We need a draw-out air circuit breaker, three poles, with the fixed cradle it slides into. It's the main or generator breaker in ships' low-voltage switchboards, where crews have to isolate, test and swap it without killing the busbars. Plan on 600 a year. Ratings are 690 V, 4000 A, 50/60 Hz, in 45 °C air with no fan. It has to break 50 kA at 690 V and 85 kA at 500 V, carry 65 kA for 1 s, and hold 12 kV impulse, all to IEC 60947-2. Allow for ship vibration and 10,000 operations.

The compartment is 710 wide, 710 deep and 660 high, and breaker plus cradle should stay under 175 kg. The floor has four M12 bolts on 440 x 265. The busbars come in upright, poles 160 apart, the two rows centred 142 and 376 above the floor, each bar with four M12 holes 40 apart in a vertical line. The hand controls must be reachable with the door shut, through a 268 x 311 opening centred 205 above the floor. The board gives us 220 V for control.

The crew must be able to close it by hand on a dead ship: ten strokes at most, under 150 N, and closing speed mustn't depend on the person. One command gives one closing. A trip always wins, even halfway through closing, and overcurrent protection must work without the 220 V. One person moves it between connected, test and isolated from the front, with 15 N m at most on a crank and never with the poles closed. Controls stay live in test, the frame stays earthed while it moves, and nobody can touch live terminals once it's out. It should then lift straight off with a hoist. Operation must be padlockable.

---

**What the ratings ask for**

Three cases size the breaker. Continuous current sets the copper, because there is no fan. The 65 kA withstand sets the contact force: its first peak is about 2.2 x 65 = 143 kA. The 12 kV impulse calls for 14 mm of air, which also sets how far the breaker must move for "test".

The busbars fix the poles at 160 pitch, with terminals 234 apart. I keep that layout through the whole breaker: each pole is an upright loop, in at one row and out at the other. The mechanism stands in front of the middle pole, behind the door opening.

**Ten fingers a pole**

One solid moving contact would be simplest. But current squeezing through a contact spot pushes it open with roughly 1e-7 x 4 x I². At 143 kA that is 8.2 kN on one contact. Shared among ten fingers it is 82 N each.

Each pole therefore has eight main and two arcing fingers, 10 mm thick. A spring gives a main finger 156 N at 40 mm from its pin, and the tip sits 60 mm from the pin, so the tip presses with 104 N. An arcing tip sits 93 mm from the pin, where the same spring would press with only about 75 N, less than the 82. Its own spring has 1.7 mm wire instead of 1.6 and gives 210 N, which leaves 90 N at the tip. The pin stands 80 mm above the cage's shaft, above the middle of the current path. A fault's loop force then presses the tips on.

The main tips are silver-nickel. The arcing tips are tungsten-copper; they touch first and part last. The arc runs up into 14 steel plates in a moulded chute and the gas leaves upward.

At 4000 A the studs (92 x 25) carry 1.7 A/mm², the cluster fingers 2.0, and the moving fingers 2.0 in the bar and 2.5 beside the slot in their foot. The thirty 50 mm² braids carry 2.7.

**Closing on a dead ship**

A closing solenoid would have to deliver at least 21 J in some 60 ms, over 300 W of mechanical power, and it is useless without supply. A direct hand lever makes speed depend on the person. So I store the energy in springs.

Two nested springs work on a 20 mm crank. They rise from 710 to 1720 N over 40 mm, which stores 49 J. The thirty contact springs take about 11 J (126 N mean x 2.6 mm at a main finger, 155 N x 3.4 mm at an arcing one) and the two opening springs another 10 J. The store is 2.3 times what these take, and the rest covers friction and acceleration.

A 30-pitch ratchet charges them. One handle stroke takes two teeth, 24 degrees, so the 188 degrees of charging need eight strokes. The gear motor takes one tooth a turn and needs about 8 s at 120 rpm. A one-way bearing catches the cam shaft after closing, so the surplus returns to the springs and not to the holding pawl.

**Letting a trip win**

A cam that drove the main shaft directly would hold the poles closed until it had turned away. I put a toggle between them, with its far end on a latch. When the latch goes, the toggle folds wherever the cam stands.

The latch carries an estimated 400 N. Held directly by the trip shaft, that would leave a small actuator little margin against friction. A trip pawl between them passes on about an eighth, because the latch's force works on it at an 11 mm arm and the trip shaft holds it at 94. The trip actuator pushes with at least 30 N on an 18 mm arm, 0.54 N m.

That actuator is spring-fired and magnet-held, and three 4000/5 A transformers on the lower studs power its trip unit, so protection needs no 220 V. An anti-pump relay limits one electrical command to one stroke. A hook bars the closing shaft while the poles are closed. A shock absorber and a polyurethane buffer stop the opening poles.

**Racking without skew**

One screw pulling directly on the cradle has to pass beside the mechanism, 105 mm off centre. With 1.5 kN to push the clusters home, that gives 158 N m of skew on a breaker with 1 mm of side play. Instead the screw swings a cross shaft, whose two 73 mm cranks pull in fixed cam plates on both sides.

The nut sees 1.5 x 73/35 = 3.1 kN, about 8 N m at the crank by estimate. Test lies 40 mm out and isolated 60. In test the cluster fingers end 17 mm short of the terminals.

The release lever trips the breaker before the crank can go in, and a catch lets it rise only in the three positions. An earth jaw on each side stays made over the whole racking stroke. Two sliding shutters close as the breaker leaves. Two M12 screws clamp it against vibration.

For removal, extension rails slide out 250 mm. The breaker rolls to their ends and is to lift off by two eyes, but the rails are still too short for that.

**Making 600 a year**

- **Frames and cradle:** zinc-plated steel, laser cut and folded. The volume doesn't carry press tools for large sheets, so every flange is a straight bend.
- **Pole bases, barriers, terminal blocks:** 1,800 of each a year, pressed from SMC. They need draft and rounded inside corners; cross holes are drilled in jigs.
- **Main copper:** sawn or laser cut, milled at lead-ins, humps and braid seats, silver plated.
- **Splitter plates:** 25,200 a year, blanked from strip.
- **Cams, pawls, latches:** 42CrMo4, cut and hardened where they rub.
- **Control cover, buttons, button guards:** injection moulded.
- **Steel round the terminals:** stainless frames, one to a pole, so that alternating current doesn't heat them.

I buy the gear motor, solenoids, switches, relay, shock absorber, bearings and fasteners. Motor, closing coil, shunt trip and relay are for the board's 220 V.

**Order of assembly**

Weld the cradle sides and join them with the cross members. Add terminal blocks, shutter, earth jaws and control sockets. Build the mechanism on the breaker's base pan, then add charging and racking drives and the shelf. Slide each pole on along its link, pin it from above, and close the frame with ties and side plates. Chutes, plugs, trip unit and covers follow. Roll the breaker in, then fit the extension rails, cam plates and clamp screws.

**Check against the brief**

- **Size, 710 x 710 x 660:** met. 644 wide over the crank holder's stud, 640 deep from padlock lug to terminal ends (700 with the breaker isolated), 598 high.
- **Mass, 175 kg:** missed. My estimate by modules adds up to about 181 kg, also above the 159 kg I specified as nominal. Copper is the reason: the six terminals alone weigh 27 kg. Less copper would run hotter, so: will the buyer take 181 kg?
- **Floor bolts and busbars:** met, with floor holes on 440 x 265, poles 160 apart, rows at 142 and 376, and terminal holes at 40.
- **Door opening:** met for handle, buttons, release lever and crank; the cover's raised part is 264 x 308, the opening 268 x 311. Missed for the two clamp screws, which lie outside the opening, so the door must be opened before racking. It has to be open anyway: the cover's 300 x 330 flange lies behind it and comes 60 forward. The clamps must be worked through the opening, and the cover must lose its flange to pass the shut door; clearances there have to be worked out.
- **Hand charging:** eight strokes of the ten allowed, met. The peak of about 27 N m on the cam shaft gives 560 N at the pawl and, at 30/195, 86 N at the grip, against 150. Met by calculation.
- **Crank effort, 15 N m:** about 8 by estimate, to be tested.
- **Three positions, no racking when closed, shutters, earthing, padlocking:** met by the layout. Shut, the shutter blades lap by 6; at the end of the racking stroke the earth bars still reach 8 past the jaws' grip; the padlock holes are 6 wide.
- **Lift-off:** missed. The two eyes stand 210 behind the front plate, over the centre of mass: by estimate the poles' 65 kg lie 277 behind that plate and the other 43 kg 101, so (65 x 277 + 43 x 101)/108 = 207. With eyes at 270 the breaker would hang some 14 degrees nose down. But its guide pins end 430 behind the front plate, and the door lies 66 ahead of that plate when the breaker is connected. At the rails' ends, 325 out, the pins so still reach 430 + 66 - 325 = 171 into the compartment, under the roof. The rails must carry it that much farther. How they do so has to be worked out, and the lift then tested.
- **Controls live in test:** not shown yet. At nominal sizes the blades reach only 3 mm past their contact line. The catch's play and the tolerances between breaker and cradle must be summed against that, and the blades lengthened if they use it up.
- **One closing per command:** met by the circuit for electrical commands. Missed for the close button: held in through a trip and the recharge that follows, it can close the breaker again. Its pusher must slip off the closing lever after one stroke and catch again only on release; the parts for that have to be worked out.
- **Closing, trip priority, self-powered protection:** provided for, to be tested.
- **Temperature rise (in 45 °C air, at 60 Hz), breaking, 65 kA, impulse, vibration, 10,000 operations:** to be tested. At 85 kA the first peak is 2.2 x 85 = 187 kA and repels each finger with 140 N, more than the 104 and 90 N with which the springs press the tips. Whether the loop force makes up the rest, also when closing onto such a fault, has to be worked out first.

Three weak spots remain. The braids carry the highest current density. The main fingers' 104 N leaves little margin over the 82 N, and the arcing fingers' 90 N still less. Their springs give 210 N where 82 x 93/40 = 191 N is the least. That is only a tenth more, against a rough 82 N, so the 65 kA test must show that the arcing tips stay shut. And 15 N m on the crank against its end stop can yield the racking bracket's rear bend at the surface, so that bend needs a gusset or thicker plate.

The changes to the clamps, the control cover, the close button, the racking bracket and the extension rails aren't yet in the model that follows. They and the buyer's answer on the mass hold up its release.

design.py (build123d, millimetres) builds the pieces and their assembly, and ends with product, the parts list, where each made piece names the folder of its shop programs. Its other words: bodies: what moves as one, the first standing still; joins: how the copies of a body hold; joints: a tree, each at 0 in the pose drawn; after: joints that move first; stops: copies that meet at the end of a range; loops: pins that close a linkage; couples: gears, screws, belts and cables; followers: pushed along until they touch; springs: their two ends; cables: drawn only; order: each copy with the way it comes from, and how far; show: about six seconds of the product at work; stands: false if it is held, hung or bolted down; mounted: what a wall, door or bench holds; along: threaded on before the wire is fixed; yearly: how many are made in a year; spec: the ratings, loads, sizes and flows of such a product; drives: what moves each axis; tools: tool points with their payload; unit: two parts of one bought reducer or screw; harnesses: wires and cables with their ends, holds and runs, cut to length; tolerances: datums, sizes and fits that matter, by piece. Part 1 of 8:

FILE: design.py
"""Draw-out air circuit breaker, three poles, 4000 A, 690 V: connected in its cradle, open, spring charged."""

import math
from collections import defaultdict
from contextlib import contextmanager
from functools import partial

from build123d import *


LEFT, RIGHT, FRONT, REAR, DOWN, UP = (-1, 0, 0), (1, 0, 0), (0, -1, 0), (0, 1, 0), (0, 0, -1), (0, 0, 1)
SIDES = (-1, 1)
HAND = {-1: "left", 1: "right"}
O = (0, 0)


def polar(centre, radius, angle):
    return centre[0] + radius * math.cos(math.radians(angle)), centre[1] + radius * math.sin(math.radians(angle))


def heading(a, b):
    return math.degrees(math.atan2(b[1] - a[1], b[0] - a[0]))


def rel(point, origin):
    return point[0] - origin[0], point[1] - origin[1]


def swung(pivot, point, angle):
    """Where a point of a lever lies when the lever stands on its pivot at an angle."""
    return polar(pivot, math.hypot(*point), heading(O, point) + angle)


def meet(a, length_a, b, length_b, side):
    """The pin that joins a link from a to a link from b, left (1) or right (-1) of the line from a to b."""
    span = math.dist(a, b)
    return polar(a, length_a, heading(a, b) + side * math.degrees(math.acos((length_a**2 + span**2 - length_b**2) / (2 * length_a * span))))


def grid(us, vs):
    return [(u, v) for u in us for v in vs]


def both(size, middle=0):
    return middle - size, middle + size


def row(count, pitch, middle=0):
    return [middle + (k - (count - 1) / 2) * pitch for k in range(count)]


# ---------------------------------------------------------------- sizes
# x = 0 is the middle pole, y = 0 the face of the front plate, z = 0 the floor. Pairs are (y, z) on side plates and in the mechanism, (x, z) on faces.
CLEAR = {3: 3.4, 4: 4.5, 5: 5.5, 6: 6.6, 8: 9, 10: 11, 12: 13.5}
PLAY, TIGHT, END_PLAY = 0.06, 0.02, 0.2
CLINCH = {5: (6.4, 8.7, 2), 6: (8.7, 11, 4)}  # self-clinching nuts: shank, body, height
INSERT = {3: (4, 4), 4: (5, 6), 5: (6, 8)}  # threaded inserts: hole, length
FLANGED = {4: (8, 5.5), 5: (9, 10)}  # knurled press-in inserts for thermosets: flange, length
POLE_PITCH, PANEL_T, BLEND = 160, 2, 1
EDGE_BREAK, SHORT_EDGE, SMALL_HOLE = 0.3, 7, 6.5  # large sheets: the break on their cut edges, left undrawn on shorter edges and smaller holes
WALL_BLEND, RIB_BLEND = 1.5, 0.7  # inside corners of mouldings: between walls of 3, and at the roots of thin ribs
POLES = row(3, POLE_PITCH)

# Cradle
CRADLE_IN, CRADLE_T, CRADLE_BEND = 279, 4, 3
CRADLE_OUT = CRADLE_IN + CRADLE_T
CRADLE_FRONT, CRADLE_BACK, CRADLE_TOP, CRADLE_WAIST = 6, 458, 577, 377
FLANGE_IN, POST_IN, POST_T, POST_TOP = 234, 246, 3, 360
POST_HOLES = grid([264], (12, 167, 270, 292, 347))
EARTH_BOLT = (260, 52)
CLAMP, LUG_Y, LUG_Z = (271, 386), 27, (368, 415)
EAR_HOLE, EAR_Y, EAR_OUT = (301, 401), 62, 313
FLOOR_Y, FLOOR_W, FLOOR_H, FLOOR_BOLT_Z, ANCHOR_X = (55, 320), 64, 22, 20, 220
CRADLE_WINDOWS = [((170, 310), (170, 245)), ((170, 310), (275, 328)), ((165, 275), (20, 70))]
MEMBER_Y, MEMBER_BOLT_Y, BAR_H, HEAD_Z = 422, 406, 30, (477, 512)
BAR_TAB_LOW, BAR_FLANGE_Y = -12, 396
RAIL_T, RAIL_IN, RAIL_Z, RAIL_Y = 3, 253, (85, 155), (-68, 416)
TRACK_X, TRACK_W, TRACK_H, TRACK_Y, TRACK_TRAVEL = 260.5, 10, 30, (-6, 410), 250
TRACK_Z, TRACK_END_T = RAIL_Z[0] + RAIL_T, 4
TRACK_SCREWS, TRACK_MIDDLE, RAIL_GUIDE_T, RAIL_GUIDE_Y, RAIL_LIP_H = (290, 398), TRACK_Z + TRACK_H / 2, 10, (22, 414), 12
RAIL_GUIDE_Z, RAIL_RAMP, RAIL_LIP_T = (TRACK_Z + 2.5, TRACK_Z + TRACK_H + 0.5), (25, 2), 2
RAIL_SLOT_W, RAIL_SLOT_Y = 3.5, (-35, 0)
SIDE_PLAY = 1  # of the breaker in its cradle, each way
HOLDER_X, HOLDER_Y, HOLDER_TOP, HOLDER_STUD = 311, (42, 130), 152, (52, 122)
HOLDER_SCREWS, HOOK_SCREWS = grid([146], (30, 70)), grid([44], (256, 266))
# The earth contacts lie above the rails, and only button heads below them, so that the breaker lifts straight off.
EARTH_X, EARTH_Z, EARTH_W, EARTH_T, EARTH_BAR_Y, EARTH_BAR_SCREWS = 264, 350, 22, 4, (90, 248), (100, 118)
EARTH_SPRING_T, EARTH_GRIP_Y, EARTH_ROOT_Y, EARTH_SPRING_SCREWS = 3, 172, (273, 309), (282, 300)
EARTH_BLOCK_T, EARTH_BLOCK_H = CRADLE_IN - EARTH_X - EARTH_SPRING_T, 25
BEAM_Y, BEAM_HALF, BEAM_Z, BEAM_SCREW = 420, 277, (521, 589), (254, 557)

# Terminal blocks and terminals
BLOCK_Z, BLOCK_Y, BLOCK_FACE = 259, MEMBER_Y + CRADLE_T, 478
BLOCK_FRAME, BLOCK_FRAME_T, BLOCK_WINDOW = (78, 252), 3, (69, 214)
BLOCK_SEAT, BLOCK_HALF, BLOCK_TIP, BLOCK_SHOULDER, BLOCK_WALL = BLOCK_Y + BLOCK_FRAME_T, (65, 250), 24, 207, 6
SHROUD_Y, SHROUD_Z = 385, (21, 211)  # the shrouds end 1 behind the shutter's mask, which covers their mouths
BLOCK_BOLT_Z, BLOCK_MID_X, BLOCK_CORNER_X, NUT_SEAT = 233, 33, 67.5, 462
BLOCK_SLEEVES = {"M10": (10.5, 14), "M8": (8.4, 11)}  # bore, outside: they keep the bolts' preload off the moulding
POCKET_HALF, POCKET_FLOOR = (45.5, 83), 468
TERMINAL_T, TERMINAL_H, TERMINAL_Y, TERMINAL_OFF = 25, 160, (382, 541), 117
TERMINAL_Z = both(TERMINAL_OFF, BLOCK_Z)
BUS_HOLES = grid([515], row(4, 40))  # busbar pad: M12 clearance holes of 13.5 at 40
STUB_H, STUB_Y, STUB_R, LEAD_IN, LEAD_ANGLE = 100, 459, 10, 5, 30
ANGLE_T, ANGLE_H, ANGLE_BOLT_X, ANGLE_BOLT_Z = 5, 142, 33, (35, 5, -35)
RIVETS, NUT_STRIP_T = grid([446], both(40)), 6

# Safety shutter. Heights count from the middle of the terminal blocks.
MASK_Y, MASK_T, MASK_HALF, MASK_WINDOW, MASK_EAR = 381, 3, (248, SHROUD_Z[1] + 1), (33, 58), (272, 94)
MASK_SCREW, SHUTTER_SCREWS, SHUTTER_STUDS = (260, 80), grid([360], both(70)), grid(both(100), both(188))
SHUTTER_T, SHUTTER_WINDOW, SHUTTER_STROKE, SHUTTER_SWING, SHUTTER_NOTCH, SHUTTER_POST_X = 2, (34, 52), 37, 15, 216, 85
SHUTTER_HALF, SHUTTER_OVERRUN = 202, 3 * SIDE_PLAY
SHUTTER_Y = {-1: MASK_Y - END_PLAY, 1: MASK_Y - SHUTTER_T - 2 * END_PLAY}  # the blades' rear faces
SHUTTER_PIVOT, SHUTTER_STUD_D, SHUTTER_SPIGOT_D, SHUTTER_FINGER_W, SHUTTER_SPRING_Y = (265, 235), 8, 6, 10, 370

# Control contacts
PLUG_PLATE_Y, PLUG_PLATE_Z, PLUG_X, PLUG_HALF, PLUG_SCREW = 316, (492, 592), (-51.5, 31.5), 36, (31, 557)
PLUG_Z, PLUG_DEPTH, PLUG_PLATE_SCREWS = (551, 581), 26, grid([306], (498, 509))
WAYS, BLADE_Z, BLADE_SCREW_Y = row(6, 11.5), 566, 331
BLADE_T, BLADE_HALF, CONTACT_T, SOCKET_THROAT = 1.5, 3.5, 0.6, 368
BRACKET_Z, SOCKET_GUARD_T, SOCKET_GUARD_Y, SOCKET_GUARD_LOW = BEAM_Z[1] - PANEL_T, 1.5, (355, 410), 558
SOCKET_Y, SOCKET_Z, SOCKET_FLOOR, SOCKET_SCREW_Y, CONTACT_SCREW_Y = (362, 416), (546, BRACKET_Z - SOCKET_GUARD_T), 576, 398, 374
GUIDE_PINS, BRACKET_SCREWS, BRACKET_MIDDLE = [(85, 539), (-104, 573)], [(88, 572), (-105, 537)], (-10, 555)
GUIDE_SLEEVE, GUIDE_SLEEVE_L, GUIDE_LEAD, GUIDE_SPIGOT_D, FLOAT_HOLE, FLOAT_SLEEVE = (8, 14), 46, 1.5, 11, 9, (4.2, 6, 2.5)
AUX_X, AUX_PITCH, AUX_SCREWS = (-264, -134), 11.8, [(-122, 554), (-271, 574)]
AUX_WAYS, AUX_FRONT = row(11, AUX_PITCH, sum(AUX_X) / 2), 324
AUX_GUARD_T, AUX_GUARD_Z, AUX_GUARD_SCREWS = 2, (538, 577), grid(both(55, sum(AUX_X) / 2), [545])
TIE_MOUNTS, TIE_SADDLE = grid((108, 219), [575]), (0, -13.5, 9)
REAR_MOUNT, SIDE_MOUNTS, CHEEK_MOUNT = (-185, 482), [(133, 460), (48, 165), (75, 490)], (76, 235)
SHELF_MOUNTS, ALARM_MOUNT, COIL_MOUNT, LOW_MOUNTS = grid((-120, 0, 110), [136]), (-50, 45), (101, 262), grid((-80, 80, 185), [41])
STAR_EARTH = (60, 420)
TIE_BRIDGES, BRIDGE_PITCH = [(290, 110), (262, 225), (205, 325), (120, 400), (55, 262)], 11  # pairs of holes in the side plate for cable ties
SHELF_BRIDGES = {"left": (-185, 122), "right": (170, 118), "under": (135, 40)}
GROMMETS = [(-55, 80), (140, 70), (175, 40), (220, 70)]

# Breaker frame
SIDE_IN, SIDE_T, FRAME_T, FRAME_BEND = 245, 4, 3, 2
SIDE_OUT = SIDE_IN + SIDE_T
SIDE_Y, SIDE_Z, TONGUE_TOP, EYE, EYE_R, EYE_BLEND = (-8, 313), (27, 515), 553, (210, 520), 29, 5
PAN_Y, PAN_TOP, SHELF_TOP = (4, 149), SIDE_Z[0] + FRAME_T, 347
PAN_SCREWS, SHELF_SCREWS = grid((30, 122), [45]), grid((30, 122), [329])
TIE_Z, TIE_SCREW_Y, TIE_BOLT_X, TIE_HALF, TIE_FLANGE = (48, 474), ((226, 242), (279, 293)), 50, 14, 45
TIE_SCREWS = [(y, z) for ys, z in zip(TIE_SCREW_Y, TIE_Z) for y in ys]
ROLLER_D, ROLLER_W, ROLLER_BORE, AXLE_HEAD_D, BUSH_D = 32, 25, (16, 20), 22, 25
ROLLERS = grid((85, 255), [RAIL_GUIDE_Z[1] + ROLLER_D / 2])
SIDE_WINDOWS = [((160, 230), (75, 305)), ((150, 230), (385, 455))]
CLAMP_BLOCK, CLAMP_HOLE, CLAMP_NUT, CLAMP_NUT_X = (37, 20, 25), 14.5, (10, 30), (-13, CRADLE_IN - CLAMP[0])
CLAMP_BLOCK_SCREWS = grid([LUG_Y - CLAMP_BLOCK[1] / 2], both(6.5, CLAMP[1]))

POLE_HALF, POLE_Y, POLE_Z, WALL_Y, POLE_EDGE_R = 78, (156, 302), (34, 508), 292, 3
# Base, barrier and chute close each pole's arc chamber, but for the link's slot and a slit in the floor that lets cooling air in.
POLE_FLOOR, AIR_SLIT, CHUTE_SEAT_T, POLE_SIDE_T, POLE_TAPER, POLE_BLEND = (66, 72), 2, 6, 6.5, 1.4, 2.5
BARRIER_T, BARRIER_SCREWS, BARRIER_BOSS_D, BARRIER_FEET = 3, grid(both(70), row(4, 100, 230)), 14, (45, 333)
BARRIER_RIB_X, BARRIER_RIBS, BARRIER_RIB_H = 60, row(7, 49, 235), 14
LINK_HOOD, LINK_SLOT = (both(24), (246, 324)), (both(5.6), (273, 322.5))
PLATE_HALF, PLATE_T = {"Lower": (61, 50), "Upper": (52, 50)}, 15
PLATE_BOLTS = {"Lower": grid(both(52.5), (4, 36)), "Upper": grid(both(43), both(34))}
PLATE_Y = WALL_Y - PLATE_T
STUD_H, STUD_END = 92, 352
PIVOT, OPEN, WIPE = (261, 225), 12.5, 1.6  # degrees: 30 of gap, 4 of wipe
FINGER_T, FINGER_HALF, FINGERS, ARCING, PIVOT_D = 10, 10, row(10, 10.4), (4, 5), 12
# The fingers rock on a pin above the middle of their current path, so that a fault current's loop force presses their tips on.
FINGER_PIN, FINGER_BOSS_D, FINGER_SLOT, FINGER_SPRING = (0, 80), 30, 9, 120
# The braids hang in a flat bow from right under the cage's shaft to three V seats in the lower plate, so that the stroke hardly changes their span.
TAIL, TAIL_HALF, TAIL_ANGLE, BRAID_D, BRAID_ROW = (2, -24), 15, 238, 9, row(3, 10)
BRAID_SEATS, BRAID_SEAT_DEPTH = row(3, 15, -26), 7
TIP_T, TIP_H, MAIN_TIP, ARC_TIP, ARC_LEAD = 3, 16, 140, 173, 3
CAGE_IN, CAGE_T, CAGE_WEB, CAGE_TOP, CLEVIS = 52.3, 3, -35, 130, (-50, 105)
SEAT_FLOOR, SEAT_FACE, SEAT_POCKET_D, BRACKET_IN, BRACKET_T, PIVOT_BOLTS = -32.5, -19, 9, 55.9, 4, grid(both(30), [0])
SEAT_POCKETS = grid(row(len(FINGERS), 10.3), [FINGER_SPRING])
RUNNER_T, RUNNER_SCREWS, SEAT_SCREWS = 3, grid(both(8), [416]), grid(both(30), [102])
CT_BUILD, CT_DEPTH, CT_POSTS, CT_POST_H, CT_COVER = 31, 31, grid(both(37), [STUD_H / 2 + 25.5]), 8, 2
CT_CORE, CT_LAYER, CT_TAPE = (9.5, 24), 5.25, 0.5  # the core, out from the stud; the winding's depth on its faces; room for the soft tape round the core
CLUSTER_T, CLUSTER_PLATE_T, CLUSTER_Z, CLUSTER_Y, CLUSTER_PIN_X, CLUSTER_SCREWS = 10, 3, row(9, 10.2), 367, 11, grid(both(6), [-25])
CLUSTER_FINGER_X, CLUSTER_HALF, CLUSTER_ENDS, HUMPS, HUMP_R, HUMP_LEAD = 20.5, 5.5, (-32, 38), (-25, 27.5), 20, 4.5
CLUSTER_PIN_D, CLUSTER_POST_D, CLUSTER_POST_X, CLUSTER_SPIGOTS, FORK_PLAY, LEAF_T = 5, 10, 35, {5: 4, 10: 6}, 0.4, 1
# The whole cage slides on the stud, so that its fingers follow a terminal 2.5 off to either side and both springs keep their force.
CLUSTER_IN, CLUSTER_FLOAT = STUD_H / 2 + 0.1, 1.25
CHUTE_HALF, CHUTE_Y, CHUTE_Z, CHUTE_WALL, CHUTE_ROOF = 63, (149, 277.5), (390, 508), 5, 498
VENTS_Y, VENT_HALF, VENT_X, VENT_W = ((168, 217), (227, 275)), 54, row(3, 35), 26
CHUTE_SCREWS, LEDGE_Z, LEDGE_T, LINER_PINS = grid(both(35), [284]), 496, 12, grid((163, 265), [400])
CHUTE_FOOT_Y, CHUTE_FOOT_T, CHUTE_FOOT_HALF, FOOT_SCREWS = 135, 10, 48, grid(both(35), [142])
LINER_IN, LINER_T, SPLITTER_T, SPLITTERS, SPLITTER_TAB = 52.5, 3, 2, row(14, 6.5, 215), (435, 455)
HORN_Y, HORN_TOE, HORN_HALF = 2 * SPLITTERS[0] - SPLITTERS[1], (211, 402), 12
VENT_FRAME_T, SCREEN_T = 1.5, 1

# Mechanism
CHEEK_IN, CHEEK_T, BEARING_X = 26, 4, 22.5
CHEEK_OUT = CHEEK_IN + CHEEK_T
CHEEK_FEET, CHEEK_HEADS = grid([15], (62, 92)), grid([42], (112, 130))
MAIN, CAM, LATCH, HANDLE, MOTOR = (112, 292), (35, 175), (-5, 238), (-52, 112), (92, 92)
MAIN_D, CAM_SHAFT_D, JOURNAL_D, PIN_D, HALF_ROUND_D = 25, 25, 20, 10, 12
CAM_FLAT, END_FLAT, LEVER_FLAT, CRANK_HUB_D, CRANK_GAP, MOTOR_SET_X = 2, 2.5, 1, 24, 1, 64
# The cam shaft runs in a 6004 on the left and a one-way bearing on the right. That catches it at the top of its overrun after closing,
# so that the spring's surplus stays in the spring and nothing falls back on the holding pawl. Its rings grip by the CSK's fits, n6 and N6.
BEARING_D, BEARING_W, BACKSTOP_D, BACKSTOP_W, CAM_COLLAR_D, WHEEL_SPACER_L = 42, 12, 47, 14, 29, 2
HOUSING_D, HOUSING_FLANGE, HOUSING_FLANGE_T, HOUSING_DOWEL_D = {-1: 48, 1: 54}, 15, 4, 5
HOUSING_SCREWS, HOUSING_DOWELS = ({side: [polar(O, d / 2 + 8.5, angle) for angle in angles] for side, d in HOUSING_D.items()} for angles in ((30, 150, 270), (-30, 210)))
KEYS = {JOURNAL_D: (6, 6, 3.5, 2.8), CAM_SHAFT_D: (8, 7, 4, 3.3)}  # DIN 6885 by shaft: width, height, depth in the shaft, depth in the hub
CORE_T, LINK_T, INNER_X, OUTER_X = 10, 4, 5.3, 9.6
ARM, POLE_LINK, MAIN_LINK, LATCH_LINK, LATCH_ARM, DRIVE_ANGLE = 45, 66, 77, 90, 51, -85
CLEVIS_PIN = swung(PIVOT, CLEVIS, OPEN)
POLE_PIN = meet(MAIN, ARM, CLEVIS_PIN, POLE_LINK, -1)
STROKE = heading(MAIN, meet(MAIN, ARM, swung(PIVOT, CLEVIS, -WIPE), POLE_LINK, -1)) - heading(MAIN, POLE_PIN)
DRIVE_PIN = polar(MAIN, ARM, DRIVE_ANGLE)
CAM_LOW, CAM_ROLLER_R, CAM_RISE, CLOSING_TURN = 22, 12, (18, 162), 172
KNEE = meet(CAM, CAM_LOW + CAM_ROLLER_R, DRIVE_PIN, MAIN_LINK, -1)
LATCH_PIN = meet(LATCH, LATCH_ARM, KNEE, LATCH_LINK, 1)
KNEE_CLOSED = meet(LATCH_PIN, LATCH_LINK, polar(MAIN, ARM, DRIVE_ANGLE + STROKE), MAIN_LINK, -1)
CAM_HIGH = math.dist(CAM, KNEE_CLOSED) - CAM_ROLLER_R
KNEE_TRIPPED, KNEE_FALLING = meet(CAM, CAM_HIGH + CAM_ROLLER_R, DRIVE_PIN, MAIN_LINK, -1), polar(CAM, CAM_HIGH + CAM_ROLLER_R + 4, 16)
LATCH_SWING, LATCH_FALLING = (heading(LATCH, meet(LATCH, LATCH_ARM, knee, LATCH_LINK, 1)) - heading(LATCH, LATCH_PIN) for knee in (KNEE_TRIPPED, KNEE_FALLING))
MAIN_FALLING = heading(MAIN, meet(MAIN, ARM, KNEE_FALLING, MAIN_LINK, 1)) - DRIVE_ANGLE
SPACER, SPACER_D, SHAFT_CLEAR = (28, 62), 16, 0.6
BUFFER_Y, BUFFER_Z, BUFFER_HALF, STOP_PAD_T = (105, 125), (314, 339), 24, 5
STOP_BAR_Y, STOP_BAR_Z = (BUFFER_Y[1], 140), (311, 341)
STOP_SCREWS = grid([sum(STOP_BAR_Y) / 2], (317, 329))
TRIP, TRIP_REACH, TRIP_ANGLE, CLOSE_REACH, CLOSE_ANGLE, RELEASE_TURN, NOSE_GAP = (-33.5, 308.5), 94, 174, 63, 178, 17, 0.3
TRIP_PAWL, CLOSE = polar(TRIP, -TRIP_REACH, TRIP_ANGLE), polar(CAM, CLOSE_REACH, CLOSE_ANGLE)
# The latch has two stages. Its round nose bears on the toe of the trip pawl, whose face slopes past the angle of friction;
# the pawl's long arm brings an eighth of that force to the trip shaft. The cam's hollow lets the latch run past its seat when it resets.
LATCH_NOSE_ARM, LATCH_NOSE_R, TOE_SPAN, TOE_SLOPE, TOE_LIP, TRIP_PAWL_LAND, RESET_RELIEF = 70, 6, 33, 20, 1.5, 18, 0.5
LATCH_NOSE = meet(LATCH, LATCH_NOSE_ARM, TRIP_PAWL, TOE_SPAN, 1)
TOE_WAY = heading(LATCH_NOSE, TRIP_PAWL) + TOE_SLOPE
TOE = swung(LATCH_NOSE, (LATCH_NOSE_R, -TOE_LIP), TOE_WAY)
TRIP_PAWL_LIFT = (heading(TRIP_PAWL, TOE) - heading(TRIP_PAWL, meet(LATCH, LATCH_NOSE_ARM + LATCH_NOSE_R, TRIP_PAWL, math.dist(TRIP_PAWL, TOE), 1))) % 360
STOP_ARM_X, STOP_ARM_T, ROCKER_X, CLOSE_LEVER_X, COIL_LEVER_X, LEVER_T = 17.5, 4, -33.5, -25.7, 54, 3
TRIP_NOTCH = both(CORE_T / 2 + 2), TRIP_ANGLE + 180 + RELEASE_TURN
CLOSE_NOTCH = both(STOP_ARM_T / 2 + 0.5, STOP_ARM_X + STOP_ARM_T / 2), CLOSE_ANGLE + 180 - RELEASE_TURN
OPEN_PUSH, CLOSE_PUSH, COIL_ARM = (-40, 165), (-40, 152), 18
BAR_PIN, BAR_GUIDE, BAR_X, BAR_T = (-14, 218), (24, 219), -15.9, 2
COIL_STROKE, COIL_PLATE_SCREWS = 5.3, grid((58, 86), [326])
COILS = {"trip actuator": (63, TRIP[1] - COIL_ARM), "shunt trip": (90, TRIP[1] - COIL_ARM), "closing coil": (63, CLOSE[1] + COIL_ARM)}
WHEEL_X, WHEEL_T, TEETH, ROOT_R, TOOTH_R, FIRST_TOOTH = 38.5, 8, 30, 47, 50, -86
ROOT_FILLET, PAWL_NOSE_R, NOSE_SEAT = 0.5, 0.6, (0.8, -0.6)  # the nose's centre from a tooth's root: outward, and off the flank
CRANK_PIN, SPRING_X, SPRING_EYE, SPRING_CHARGED, SPRING_ROD_D = polar(CAM, 20, -44), -67, 16.5, 98, 11.9
SPRING_SPIGOTS, INNER_SEAT = (28.4, 19.5), 2  # they centre the outer and the inner closing spring; the inner one stands on the outer one's spigot
ANCHOR = polar(CRANK_PIN, SPRING_CHARGED + 2 * SPRING_EYE, -53.5)
# A cross pin in the rod, put in between the coils, runs in a slot of the sleeve and cages the springs at the crank's slackest length.
SPRING_SLEEVE_D, CAGE_PIN, CAGE_PIN_D, CAGE_SLOT_W, CAGED = 18, 97, 3, 3.5, math.ceil(math.dist(CAM, ANCHOR) + math.dist(CAM, CRANK_PIN))
CAGE_SLOT = (SPRING_CHARGED + 2 * SPRING_EYE - CAGE_PIN - 2, CAGED - CAGE_PIN)
CRANK_X, CRANK_T, CRANK_HALF, CRANK_RIM, CRANK_NOTCH = -46.5, 15, 16, 33, 17
CRANK_BEARING_X = CRANK_X + CRANK_T + WHEEL_SPACER_L + BEARING_W
# The crank's lobe reaches the limit switch only when the spring has passed its dead centre.
LIMIT_R, LIMIT_X, LIMIT_T, LIMIT_GRIP, LIMIT_HOLES, LIMIT_LEAD, LIMIT_TAB_PITCH = 44, -41, 16, 12, grid(both(11), [16]), 14, 5
LIMIT_WAY, LOBE_OFF = heading(CAM, CRANK_PIN) + LIMIT_LEAD, polar(O, math.dist(CAM, CRANK_PIN), LIMIT_LEAD)
LIMIT_TIP = LOBE_OFF[0] + math.sqrt((CRANK_HALF + 4) ** 2 - LOBE_OFF[1] ** 2) - 4 + 0.06
LIMIT_TRAVEL = (LIMIT_TIP - math.dist(CAM, CRANK_PIN) - CRANK_HALF - 0.1, 1.5)
LIMIT_SCREWS = [swung(CAM, (LIMIT_R + out, across), LIMIT_WAY) for across, out in LIMIT_HOLES]
HANDLE_X, HANDLE_T, HANDLE_SWING, GRIP_PIN = 50, 6, 50, (-63, 284)
# The handle's stop stands between its two lobes (angle, half width), and one of them meets it at each end of the swing.
LOBE_L, SPRING_LOBE, PAWL_LOBE = 30, (20, 6), (-85, 9)
LOBE_GAP = math.radians(SPRING_LOBE[0] - PAWL_LOBE[0] - HANDLE_SWING)
STOP_OFF = [half + PIN_D / 2 for _, half in (SPRING_LOBE, PAWL_LOBE)]
HANDLE_STOP = swung(HANDLE, (STOP_OFF[0] / math.tan(LOBE_GAP) + STOP_OFF[1] / math.sin(LOBE_GAP), -STOP_OFF[0]), SPRING_LOBE[0])
MOTOR_X, MOTOR_SCREWS, MOTOR_FEET = 73, grid(both(27), both(27)), grid([89], (46, 131))
# The motor's crank runs in the slot of the feed lever, whose pawl takes one tooth at each turn.
MOTOR_THROW, FEED_SPAN, FEED_ARM, FEED_WAY, FEED_X = 4, 38, 60, 15, both(HANDLE_T / 2, HANDLE_X)
FEED, FEED_SWING = polar(MOTOR, -FEED_SPAN, FEED_WAY), 2 * math.degrees(math.asin(MOTOR_THROW / FEED_SPAN))
FEED_ANGLE = FEED_WAY + FEED_SWING / 2
MOTOR_PIN = polar(MOTOR, MOTOR_THROW, FEED_ANGLE + 90)
# Each pawl: its pin, a tooth, and the degrees by which it stands ahead of that tooth's flank. Handle and motor both push 2 or more past the holding
# pawl's drop and fall as far behind the next tooth. With the spring charged they meet only the gaps, and run free.
PAWLS = {"drive": (polar(HANDLE, LOBE_L, PAWL_LOBE[0]), 0, 4), "motor": (polar(FEED, FEED_ARM, FEED_ANGLE), 8, -3), "holding": ((78, 229), 15, -5)}
TOOTH, GAPS = 360 / TEETH, (1, 2, 7)
PAWL_PIN = {name: pin for name, (pin, *_) in PAWLS.items()}
PAWL_RISE = {name: 0 if tooth + lead // TOOTH in GAPS else (TOOTH_R - ROOT_R) * (-lead % TOOTH) / TOOTH for name, (_, tooth, lead) in PAWLS.items()}
PAWL_TIP = {name: swung(CAM, (ROOT_R + NOSE_SEAT[0] + PAWL_RISE[name], NOSE_SEAT[1]), FIRST_TOOTH + tooth * TOOTH + lead) for name, (_, tooth, lead) in PAWLS.items()}
PAWL_POST, PAWL_BORE = {"drive": (55, 0), "motor": (38, 0), "holding": (-6, 17)}, {"drive": 8, "motor": 8, "holding": 12}
# Return springs: the post on the moving piece, and the post on the frame.
POST_D, POST_TIP, POST_NECK, PIN_NECK, PIN_NECK_W, RETURN_SPAN = 4, 3.5, 2.8, 7, 4, 32
PAWL_PLANE, HANDLE_PLANE, INNER_PLANE, TRIP_PLANE, FLAG_PLANE, RELEASE_PLANE = 34.5, 57, -17.2, -39, -58.5, -79.2
POST = {name: swung(PAWL_PIN[name], point, heading(PAWL_PIN[name], PAWL_TIP[name])) for name, point in PAWL_POST.items()}
POST |= {"latch": polar(LATCH, 30, heading(LATCH, LATCH_PIN)), "trip": polar(TRIP, 13, 180), "close": polar(CLOSE, 13, 0), "handle": polar(HANDLE, 22, SPRING_LOBE[0]),
         "trip pawl": polar(TRIP_PAWL, 14, 90), "flag": polar(LATCH, 16, 20)}
HOOK = {name: polar(POST[name], RETURN_SPAN, way) for name, way in {"drive": 116, "motor": 195, "holding": 25, "flag": 100, "trip": -77, "close": -90}.items()}
HANDLE_SPAN, RESET_SPAN, OPENING_SPAN, OPENING_X = 51, 64, 120, 182
HOOK |= {name: polar(POST[name], RESET_SPAN, way) for name, way in {"latch": 118, "trip pawl": 169}.items()}
HOOK |= {"handle": polar(POST["handle"], HANDLE_SPAN, -41), "release": HOOK["trip"]}
POST["release"] = polar(HOOK["release"], RETURN_SPAN, -90)
TRIP_STOP, CLOSE_STOP = swung(TRIP, (-6, 14), 0), swung(CLOSE, (6, 14), 0)
TRIP_PAWL_STOP = swung(TRIP_PAWL, (TRIP_REACH - 6, HALF_ROUND_D / 2 + TRIP_PAWL_LAND + 4), TRIP_ANGLE)  # the pawl falls on it 1 clear of the trip shaft
TRIP_PAWL_SLEEVE = (PIN_D + 0.2, 14, CHEEK_IN - CORE_T / 2 - 0.5)
OPENING_HOOK = polar(DRIVE_PIN, OPENING_SPAN, 214)
# Coil springs: wire, outside, active coils, free length. The two nested closing springs, 1720 N charged and 710 N discharged, give 49 J;
COILED = {"closing": (5.6, 40, 14, 164), "inner closing": (3.8, 27.5, 21, 168), "opening": (2.8, 21, 30, 123), "contact": (1.6, 8.5, 8.5, 26.5), "arcing": (1.7, 8.5, 8, 25.5), "return": (0.6, 6, 24, 26),
          "handle": (1, 7, 32, 45), "button": (0.8, 12, 8, 42), "shutter": (1, 10, 56, 76), "reset": (1.2, 9, 30, 52)}
OPENING_TENSION = 55  # N, wound into the opening spring
FLAG_T, FLAG_SPACER_L = 2, 3
FLAG_X = {"contact": 16.2, "position": -90}
FLAG_FACE = 22
FLAG_PIN = polar(LATCH, 60, 110)
# The spring flag's feeler rides on the crank's rim, and drops into its notch only past the spring's dead centre.
FEELER_X, FEELER_ARM, FEELER_D, FEELER_DROP, SPRING_FLAG_R, SPRING_FLAG_WAY, SPRING_FLAG_HALF = -50, 58, 4, 4, 56, 210, (15, 21)
FEELER, FEELER_LIFTED, FEELER_ON_LOBE = (meet(LATCH, FEELER_ARM, CAM, radius + FEELER_D / 2, -1) for radius in (CRANK_NOTCH, CRANK_RIM, math.dist(CAM, CRANK_PIN) + CRANK_HALF))
FEELER_SWING = heading(LATCH, FEELER_ON_LOBE) - heading(LATCH, FEELER)
RELEASE_X, RELEASE_SWING, RELEASE_L, RELEASE_BAR, RELEASE_R = -84.5, 36, 87, (-5, 8), 2
KNOB_L, KNOB_WALL, RELEASE_LEG = 9, 1.5, 243
RELEASE_STOP_Z = swung(LATCH, (RELEASE_R - RELEASE_L, RELEASE_BAR[0] + RELEASE_R), RELEASE_SWING)[1] - RELEASE_R
INTERLOCK_PIN = polar(LATCH, 30, 290.5)
# Faces on the latch shaft that a clip retains, and the side on which it sits.
LATCH_CLIPS = [(x + thickness * (side > 0), side) for x, thickness in ((FLAG_X["contact"], FLAG_T), (FEELER_X, LEVER_T)) for side in SIDES]
LATCH_CLIPS += [(FLAG_X["position"], -1), (RELEASE_X + FLAG_T, 1), (ROCKER_X, -1), (-CORE_T / 2, -1), (CORE_T / 2, 1), (CHEEK_OUT, 1)]
# The rocker in the gap beside the left pole lifts the auxiliary switch's plunger as the poles close, in the connected and the test position.
AUX_PIVOT, AUX_ROCKER_X, AUX_PLUNGER, AUX_TIP, AUX_STROKE, SHOE_Y = (250, 375), 0.4 - SIDE_IN, (-230, 354), 528, 5, (335, 394)
CLOSED_PIN = polar(MAIN, ARM, DRIVE_ANGLE + STROKE)
AUX_SWING = heading(AUX_PIVOT, CLOSED_PIN) - heading(AUX_PIVOT, DRIVE_PIN)
# The right spring's pin presses the cut-off switch while the poles are open. The anti-pump relay stands below it.
CUT_OFF, CUT_OFF_TIP, CUT_OFF_TRAVEL = (SIDE_IN + CHEEK_OUT + LIMIT_X, DRIVE_PIN[0] - 13, DRIVE_PIN[1]), 8, 2
CUT_OFF_SCREWS = [(CUT_OFF[1] - out, CUT_OFF[2] + across) for across, out in LIMIT_HOLES]
RELAY, RELAY_HALF, RELAY_T = (120, 135), 14.5, 14
RELAY_SCREWS = grid(RELAY[:1], both(19, RELAY[1]))
# The trip rocker opens the ready switch, in the closing coil's circuit, while the open button, the padlock lever or the racking crank holds the breaker tripped.
READY_PIN, READY_TRAVEL = polar(LATCH, 40, 0), 5.5
READY = polar(READY_PIN, 3 + CUT_OFF_TIP, 90)
READY_SCREWS = [swung(READY, point, 0) for point in LIMIT_HOLES]
# A shock absorber on the right frame takes the opening poles' 21 J over the main shaft's last 15 degrees, so that they don't bounce.
DAMPER_NOSE, DAMPER_NOSE_R, DAMPER_STROKE = polar(MAIN, 36, -98), 14, 9.5
DAMPER, DAMPER_FACE, DAMPER_D, DAMPER_HEAD, DAMPER_L, DAMPER_NUT_T = (40, DAMPER_NOSE[1]), DAMPER_NOSE[0] - DAMPER_NOSE_R, 14, 6, 72, 5
DAMPER_BLOCK_Y, DAMPER_BLOCK_T, DAMPER_BLOCK_H = (40, 76), 20, 35
DAMPER_BOLTS = grid(both(10.5, sum(DAMPER_BLOCK_Y) / 2), [DAMPER[1] + 16])
# A magnet holds the trip actuator's plunger against its spring until the trip unit's pulse. The opening main shaft draws it back by its collar.
RESET_PIN, RESET_GUIDE, RESET_X = polar(MAIN, 22, 75), (20, COILS["trip actuator"][1]), DAMPER[0] + CORE_T / 2 + 0.3
RESET_TRAVEL = RESET_PIN[0] - swung(MAIN, rel(RESET_PIN, MAIN), STROKE)[0]
RESET_COLLAR_Y, RESET_COLLAR_D = (-5.5, -3), 10.5  # the collar passes through the coil plate's thread

RACK_SCREW, RACK, RACK_PITCH, RACK_TURNS = (-105, 157), (130, 192), 2, 36
NUT_HALF, FORK_X, RACK_CRANK, RACK_START, RACK_CRANK_X, RACK_PIN_D = 11, 13, 73, 93, 253, 14
NUT_TRAVEL, NUT_W, NUT_H, TRUNNION_D, RACK_BRACKET_T = RACK_PITCH * RACK_TURNS, 2 * FORK_X - 0.6, 25, 8, 6
RACK_SWING = math.degrees(math.atan(NUT_TRAVEL / (RACK[1] - RACK_SCREW[1])))
RACK_PIN = polar(RACK, RACK_CRANK, RACK_START)
DRAW_OUT = polar(RACK, RACK_CRANK, RACK_START - RACK_SWING)[0] - RACK_PIN[0]
RACK_THREAD = (RACK[0] - NUT_TRAVEL - NUT_HALF, RACK[0] + NUT_HALF)
COLLAR_L, RACK_END_PLAY, RACK_FEET, FORK_PIN = 12, 0.7, grid([-166], (60, 110)), polar(RACK, 30, 140)
FLAG_DRIVE = {"contact": DRIVE_PIN, "position": FORK_PIN}
RACK_FLATS, CRANK_SQUARE, SQUARE_Y = 16, 12, (-61, -35)
# The catch lets the release lever rise only at connected, test and isolated: so many turns of the screw.
POSITION_TURNS, SECTOR_R, TONGUE_W, TONGUE_L, CATCH_X = (0, 11.25, 23.5), 45, 6, 18, RELEASE_X + FLAG_T + 0.3
CATCH_ARM, CATCH_ANGLE = 18, 53
CATCH_PIN = polar(LATCH, CATCH_ARM, CATCH_ANGLE)
CATCH_WAY, CATCH_L = heading(RACK, CATCH_PIN), math.dist(RACK, CATCH_PIN)
CATCH_LIFT = math.dist(RACK, polar(LATCH, CATCH_ARM, CATCH_ANGLE + RELEASE_SWING)) - CATCH_L
CAM_PLATE_T, CAM_PLATE_BOLTS = 8, grid(both(16, round(RACK_PIN[0])), [288])

# Front
PANEL_HALF, PANEL_Z, NOTCH_Z, STEP_Z, STEP = 251, (315, 598), 353, 185, 7
PANEL_SCREWS, LOW_SCREWS, TONGUE_SCREWS = grid((*both(234), *both(148)), [322]), grid(both(230), [38]), grid([10], (422, 510))
COVER_Z, COVER_FACE, COVER_FLANGE, COVER_WALL, SUNK, SIGHT_END = 205, -76, -66, 3, 0.6, -68
RACK_RECESS, RACK_BOSS_END, SLEEVE_D, SLEEVE_BORE = -70, -66, 22, 19
GATE_Y, GATE_X, GATE_POSTS, GATE_POST_D = (-64.7, -62.7), RELEASE_X + FLAG_T / 2, (143, 174), 5.5
GATE_DROP = RELEASE_BAR[1] * (1 - 1 / math.cos(math.radians(RELEASE_SWING))) + (LATCH[0] - GATE_Y[1]) * math.tan(math.radians(RELEASE_SWING))
FLANGE_HALF, BOSS_HALF, NECK_HALF, NECK_T = (150, 165), (132, 154), (126, 139), 1.5
PILLAR, PILLAR_L = (110, 116), 70
PILLARS = grid(both(PILLAR[0]), both(PILLAR[1], COVER_Z))
PILLAR_Y = PAN_Y[0] - NECK_T
SIGHT_X, SIGHT_Z, BUTTON_X, BUTTON_Z, BUTTON_HALF, BUTTON_STROKE = (-105, -49, -1), (203, 229), (-49, -1), 163, (13, 15), 8
PANE_T = 0.5
BUTTON_MIDDLE, BUTTON_FLOOR, GUIDE_END, KEEPER_Y, KEEPER_T, KEEPER_SCREWS = -25, 22, -58, -48, 1.5, grid((-72, 22), [BUTTON_Z])
GUARD_PIN, GUARD_PIN_D, GUARD_HALF, GUARD_SWING, KEY_BLANK = (-83, 186), 3, 16, 80, (-83, 109)
GRIP_BACK, GRIP_FOOT, GRIP_TOP, HOOD_TOP = -57, 95, 322, 198
PADLOCK, COVER_SCREW_Y, GUARD_SCREWS = (-94, 153), COVER_FACE + 5, grid(BUTTON_X, [193])
LOCK_X, LOCK_SLOT, LOCK_PIN, LOCK_SWING, LOCK_HEEL = -33, ((-37, -30), (82, 126)), (-69, 117), 50, (-59, 132.5)
LOCK_HOLE_D, GUARD_BORE = 6, GUARD_PIN_D + 0.2
LOCK_HOLE = swung(O, (COVER_FACE - LOCK_HOLE_D / 2 - 0.3 - LOCK_PIN[0], -25), LOCK_SWING)  # swung out, it just clears the cover's face
WINDOW_X, WINDOW_Z, WINDOW_PROUD, SEAL_SCREW = (-15, 110), (371, 500), 6, (47, 435)
UNIT_X, UNIT_TOP, UNIT_FACE, UNIT_T, BOARD_Y, BOARD_T, UNIT_SPACER = (-22, 118), 505, 20, 1.5, 34, 1.6, 55
UNIT_BACK = BOARD_Y + BOARD_T + UNIT_SPACER
UNIT_SCREWS, UNIT_FEET, UNIT_TOP_SCREW = grid((-4, 104), (372, 494)), grid((10, 90), [102]), (50, 29)
DIALS = [*grid((47, 63, 79), [478]), *grid((47, 63), [459])]
INPUT_BLOCK, ALARM_BLOCK, TEST_SOCKET = (102, 448), (11, 378), (15, 438)
INPUT_STRIP, ALARM_STRIP = (6, 13, 24), (2, 10, 20)  # ways, pitch, height
BOARD_X, BOARD_Z, BOARD_R, INPUT_LEG_D, INPUT_TRANSFORMERS = (UNIT_X[0] + 6, UNIT_X[1] - 4), (360, 499), 2, 1.6, grid([75], (435, 410, 385))
TICKS, TICK_R, TICK_L, TICK_W, DIAL_SWING = 7, 5.5, 2, 0.2, 270


# ---------------------------------------------------------------- sketches and features
def rect(us, vs, radius=0):
    with BuildSketch() as sketch:
        with Locations((sum(us) / 2, sum(vs) / 2)):
            width, height = abs(us[1] - us[0]), abs(vs[1] - vs[0])
            RectangleRounded(width, height, radius) if radius else Rectangle(width, height)
    return sketch.sketch


def repeat(shape, points):
    with BuildSketch() as sketch:
        with Locations(*points):
            add(shape)
    return sketch.sketch


def discs(diameter, points=(O,)):
    with BuildSketch() as sketch:
        with Locations(*points):
            Circle(diameter / 2)
    return sketch.sketch


def hexagons(across_flats, points=(O,)):
    with BuildSketch() as sketch:
        with Locations(*points):
            RegularPolygon(across_flats / 2, 6, major_radius=False)
    return sketch.sketch


def flatted(diameter, depth, angle=90):
    """A round with one flat, which faces the angle."""
    with BuildSketch() as sketch:
        Circle(diameter / 2)
        with Locations(polar(O, diameter - depth, angle)):
            Rectangle(diameter, diameter, rotation=angle, mode=Mode.SUBTRACT)
    return sketch.sketch


def keyed(diameter):
    """A bore with its keyway at the top."""
    wide, _, _, deep = KEYS[diameter]
    return discs(diameter) + rect(both(wide / 2), (0, diameter / 2 + deep))


def turn_at(a, b, c):
    return (heading(b, c) - heading(a, b) + 180) % 360 - 180


def outline(*corners):
    """A face through corners (u, v), or (u, v, radius) where one is rounded."""
    runs = []
    for k, corner in enumerate(corners):
        before, after = corners[k - 1], corners[(k + 1) % len(corners)]
        if len(corner) == 2:
            runs.append([corner])
            continue
        turn, way, radius = turn_at(before, corner, after), heading(before, corner), corner[2]
        square = math.copysign(90, turn)
        centre = polar(polar(corner, -radius * math.tan(math.radians(abs(turn) / 2)), way), radius, way + square)
        runs.append([polar(centre, radius, way - square + turn * share) for share in (0, 0.5, 1)])
    with BuildSketch() as sketch:
        with BuildLine():
            for k, run in enumerate(runs):
                if math.dist(runs[k - 1][-1], run[0]) > 1e-6:
                    Line(runs[k - 1][-1], run[0])
                if len(run) == 3:
                    ThreePointArc(*run)
        make_face()
    return sketch.sketch


def folded(thickness, radius, *path):
    """The section of a sheet along its middle line, with an inner radius at each bend."""
    edges = {}
    for side in SIDES:
        edge = [polar(path[0], thickness / 2, heading(*path[:2]) + 90 * side)]
        for a, b, c in zip(path, path[1:], path[2:]):
            turn = turn_at(a, b, c)
            corner = polar(b, thickness / 2 / math.cos(math.radians(turn / 2)), heading(a, b) + turn / 2 + 90 * side)
            edge.append((*corner, radius if turn * side > 0 else radius + thickness))
        edges[side] = [*edge, polar(path[-1], thickness / 2, heading(*path[-2:]) + 90 * side)]
    return outline(*edges[-1], *edges[1][::-1])


def lever(hub_radius, *arms):
    """A hub at the origin with straight, round-ended arms: (end, half width)."""
    with BuildSketch() as sketch:
        Circle(hub_radius)
        for end, half in arms:
            with Locations((end[0] / 2, end[1] / 2)):
                SlotCenterToCenter(math.hypot(*end), 2 * half, rotation=heading(O, end))
    return sketch.sketch


def sketch_plane(axis, at):
    """Sketches across x are drawn in (y, z), across y in (x, z), across z in (x, y)."""
    return {"x": Plane.YZ.offset(at), "y": Plane.XZ.offset(-at), "z": Plane.XY.offset(at)}[axis]


def pad(sketch, axis, start, end, draft=0, mode=Mode.ADD):
    """Extrudes a sketch along an axis into the part being built; with draft it narrows toward the end."""
    with BuildPart() as feature:
        extrude(sketch, amount=abs(end - start), dir=UP, taper=draft)
    forward = (end > start) != (axis == "y")
    add(sketch_plane(axis, start) * (feature.part if forward else feature.part.mirror(Plane.XY)), mode=mode)


def cut(sketch, axis, start, end, draft=0):
    pad(sketch, axis, start, end, draft, Mode.SUBTRACT)


def drill(diameter, points, axis, start, end):
    cut(discs(diameter, points), axis, start, end)


def flare(first, last, axis, start, end, mode=Mode.ADD):
    loft([sketch_plane(axis, start) * first, sketch_plane(axis, end) * last], ruled=True, mode=mode)


def sharp_edges(piece):
    """The edges at which two faces meet at an angle, each with those faces' normals."""
    sides = defaultdict(list)
    for face in piece.faces():
        for edge in face.edges():
            sides[edge].append(face.normal_at(edge @ 0.5))
    return [(edge, *normals) for edge, normals in sides.items() if len(normals) == 2 and normals[0].dot(normals[1]) < 0.9]


def blend(piece, radius, **spans):
    """Rounds the sharp inside corners of the part being built that lie on a level, or within a span, of the axes named: y=156, x=(-20, 20)."""
    limits = [("xyz".index(axis), sorted(span) if isinstance(span, tuple) else (span, span)) for axis, span in spans.items()]
    within = lambda edge: all(low - 0.01 < tuple(edge @ share)[k] < high + 0.01 for k, (low, high) in limits for share in (0, 0.5, 1))
    fillet([edge for edge, first, second in sharp_edges(piece) if within(edge) and piece.part.is_inside(edge @ 0.5 + (first - second).normalized() * 0.05)], radius)


def deburred(make, shortest=SHORT_EDGE):
    """A sheet piece with the edges of its outline, windows and holes broken, as it comes from the brushes; as_cut: as it comes from the laser."""
    def finished(as_cut=False):
        with BuildPart() as piece:
            add(make())
            if not as_cut:
                chamfer([edge for edge, *_ in sharp_edges(piece) if edge.length > (math.pi * SMALL_HOLE if edge.is_closed else shortest)], EDGE_BREAK)
        return piece.part
    return finished

def plate(sketch, thickness, *openings):
    """A flat piece on z = 0."""
    with BuildPart() as piece:
        with BuildSketch():
            add(sketch)
            for opening in openings:
                add(opening, mode=Mode.SUBTRACT)
        extrude(amount=thickness, dir=UP)
    return piece.part


def turned(start, *steps, bore=0, lead=0.4):
    """A round piece along z from start, in steps (diameter, up to z), with a lead-in at both ends."""
    points, z = [], start
    for diameter, to in steps:
        points += [(diameter / 2, z), (diameter / 2, to)]
        z = to
    if lead:
        first, last = points[0][0], points[-1][0]
        points = [(first - lead, start), (first, start + lead), *points[1:-1], (last, z - lead), (last - lead, z)]
    with BuildPart() as piece:
        revolve(Plane.XZ * outline((bore / 2, start), *points, (bore / 2, z)), Axis.Z)
    return piece.part


def mirrored(part):
    with BuildPart() as piece:
        add(part)
        mirror(about=Plane.YZ, mode=Mode.REPLACE)
    return piece.part


def tray(half, ys, z, thickness, radius, front, rear, ends):
    """A sheet at height z (its middle) with four flanges, which reach the heights front, rear and ends."""
    a, b, x, bend = ys[0] + thickness / 2, ys[1] - thickness / 2, half - thickness / 2, thickness + radius
    pad(folded(thickness, radius, (a, front), (a, z), (b, z), (b, rear)), "x", *both(half - bend - 1))
    pad(folded(thickness, radius, (-x, ends), (-x, z), (x, z), (x, ends)), "y", ys[0] + bend + 1, ys[1] - bend - 1)


# ---------------------------------------------------------------- standard parts
PAN_HEAD = {2.9: (5.6, 2.4), 3: (5.6, 2.4), 4: (8, 3.1), 4.8: (9.5, 3.7), 5: (9.5, 3.7)}
CAP_HEAD = {5: (8.5, 4), 6: (10, 5), 12: (18, 10)}
HEXAGON = {3: (5.5, 2, 2.4), 4: (7, 2.8, 3.2), 8: (13, 5.3, 6.8), 10: (16, 6.4, 8.4)}  # across flats, head, nut
CLIP = {4: (9, 0.7), 6: (12, 0.7), 8: (16, 1), 9: (18.5, 1.1), 12: (23, 1.3)}  # DIN 6799 by groove: outside, thickness
WASHERS = {"Washer M4": (4.3, 9, 0.8), "Washer M5": (5.3, 10, 1), "Washer M6": (6.4, 12, 1.6), "Washer M8": (8.4, 16, 1.6),
           "Large washer M4": (4.3, 12, 1), "Large washer M8": (8.4, 24, 2), "Spring washer M12": (12.2, 21, 2.5), "Wave washer M3": (3.2, 7, 0.5),
           "Wave washer M6": (6.4, 12, 0.5), "Large washer M3": (3.2, 9, 0.8)}
SPACER_STUD = 6
GROOVE = {5: 4, 8: 6, 10: 8, 12: 9, 14: 12}


def make_pan_screw(d, length):
    across, high = PAN_HEAD[d]
    with BuildPart() as piece:
        revolve(Plane.XZ * outline((0, -length), (d / 2, -length), (d / 2, 0), (across / 2, 0), (across / 2, high, high * 0.6), (0, high)), Axis.Z)
        cut(rect(both(d * 0.45), both(d * 0.1)), "z", high, high * 0.4)
        cut(rect(both(d * 0.1), both(d * 0.45)), "z", high, high * 0.4)
    return piece.part


def make_cap_screw(d, length):
    across, key = CAP_HEAD[d]
    with BuildPart() as piece:
        add(turned(-length, (d, 0), (across, d), lead=d / 12))
        cut(hexagons(key), "z", d, d * 0.45)
    return piece.part


def make_button_screw(d, length):
    with BuildPart() as piece:
        revolve(Plane.XZ * outline((0, -length), (d / 2, -length), (d / 2, 0), (d * 0.875, 0), (d * 0.875, d * 0.55, d * 0.45), (0, d * 0.55)), Axis.Z)
        cut(hexagons(d * 2 / 3), "z", d * 0.55, d * 0.2)
    return piece.part


def make_bolt(d, length):
    with BuildPart() as piece:
        pad(hexagons(HEXAGON[d][0]), "z", 0, HEXAGON[d][1])
        pad(discs(d), "z", 0, -length)
    return piece.part


def make_sems_bolt(d, length):
    """ISO 10644: a bolt with a captive washer, whose face is z = 0."""
    _, outside, thickness = WASHERS[f"Washer M{d}"]
    with BuildPart() as piece:
        pad(discs(outside), "z", 0, thickness)
        with Locations((0, 0, thickness)):
            add(make_bolt(d, length))
    return piece.part


def make_set_screw(d, length):
    with BuildPart() as piece:
        add(turned(-length, (d, 0), lead=0))
        chamfer(piece.edges().sort_by(Axis.Z)[0], 0.47)
        cut(hexagons(d / 2), "z", 0, -0.39 * length)
    return piece.part


def make_nut(d):
    return plate(hexagons(HEXAGON[d][0]), HEXAGON[d][2], discs(d))


def make_clinch_nut(d):
    shank, body, high = CLINCH[d]
    return turned(-0.9, (shank, 0), (body, high), bore=d, lead=0)


def make_insert(d):
    outside, length = INSERT[d]
    return turned(-length, (outside, 0), bore=d, lead=0)


def make_flanged_insert(d):
    """Pressed in from the side away from the screw, which draws its flange against the moulding."""
    flange, length = FLANGED[d]
    return turned(-length, (INSERT[d][0] + 4 * TIGHT, 0), (flange, 1), bore=d, lead=0)


def make_ring(bore, outside, length):
    """A washer, a spacer or a sleeve."""
    return plate(discs(outside), length, discs(bore))


def coil(name, length):
    """A coil spring at its fitted length."""
    wire, outside, *_ = COILED[name]
    return make_ring(outside - 2 * wire, outside, length)


def hooked_coil(name, span):
    """A tension spring whose hooks bear on points so far apart."""
    wire, outside, *_ = COILED[name]
    length, radius = span + wire, (outside - wire) / 2
    with BuildPart() as piece:
        with Locations((0, 0, 2 * radius)):
            add(coil(name, length - 4 * radius))
        for apex, inward in ((0, 1), (length, -1)):
            with BuildLine(Plane.XZ):
                level = apex + inward * radius
                Line((radius, level + inward * (radius + wire)), (radius, level))
                ThreePointArc((radius, level), (0, apex), (-radius, level))
            with BuildSketch(Plane((radius, 0, level + inward * (radius + wire)))):
                Circle(0.48 * wire)
            sweep()
    return piece.part


def make_clip(groove):
    outside, thickness = CLIP[groove]
    return plate(discs(outside), thickness, discs(groove), rect((0, outside), both(groove * 0.42)))


def make_dowel(d, length):
    return turned(0, (d + 0.01, length), lead=d / 10)


def make_key(shaft, length):
    wide, high, sunk, _ = KEYS[shaft]
    return plate(rect(both(wide / 2), (shaft / 2 - sunk, shaft / 2 - sunk + high)), length)


def make_roll_pin(d, length):
    """ISO 8752, as it springs against its hole."""
    return turned(0, (d + 4 * TIGHT, length), bore=0.6 * d, lead=d / 10)


def neck(z):
    return (POST_D, z - 0.7), (POST_NECK, z + 0.7)


def make_spring_post(length):
    """A grooved pin with a neck for the spring's hook; z = 0 is its free end."""
    return turned(0, *neck(POST_TIP), (POST_D + TIGHT, length))


def make_hex_spacer(d, length):
    with BuildPart() as piece:
        pad(hexagons({3: 5.5, 5: 8}[d]), "z", 0, length)
        pad(discs(d), "z", 0, -SPACER_STUD)
        drill(d, [O], "z", length, length - 2 * d - 1)
    return piece.part


def make_rivet(d, grip):
    with BuildPart() as piece:
        head, high = d * 0.875, d * 0.6
        revolve(Plane.XZ * outline((0, -grip - high), (head, -grip - high, d / 2), (head, -grip), (d / 2, -grip), (d / 2, 0), (head, 0), (head, high, d / 2), (0, high)), Axis.Z)
    return piece.part


def make_wing_nut():
    with BuildPart() as piece:
        pad(discs(12), "z", 0, 7.8, draft=8)
        pad(outline((-5, 2.8), (5, 2.8), (15, 10, 3), (14, 15.6, 3), (7, 15.6, 2), (4, 7), (-4, 7), (-7, 15.6, 2), (-14, 15.6, 3), (-15, 10, 3)), "y", *both(1.2))
        drill(6, [O], "z", 0, 8)
    return piece.part


def make_gear_motor_case():
    with BuildPart() as piece:
        pad(rect(both(35), both(35), 6), "z", 0, 45)
        pad(discs(60), "z", 45, 130)
        drill(5, MOTOR_SCREWS, "z", 0, 12)
        drill(10 + PLAY, [O], "z", 0, 20)
    return piece.part
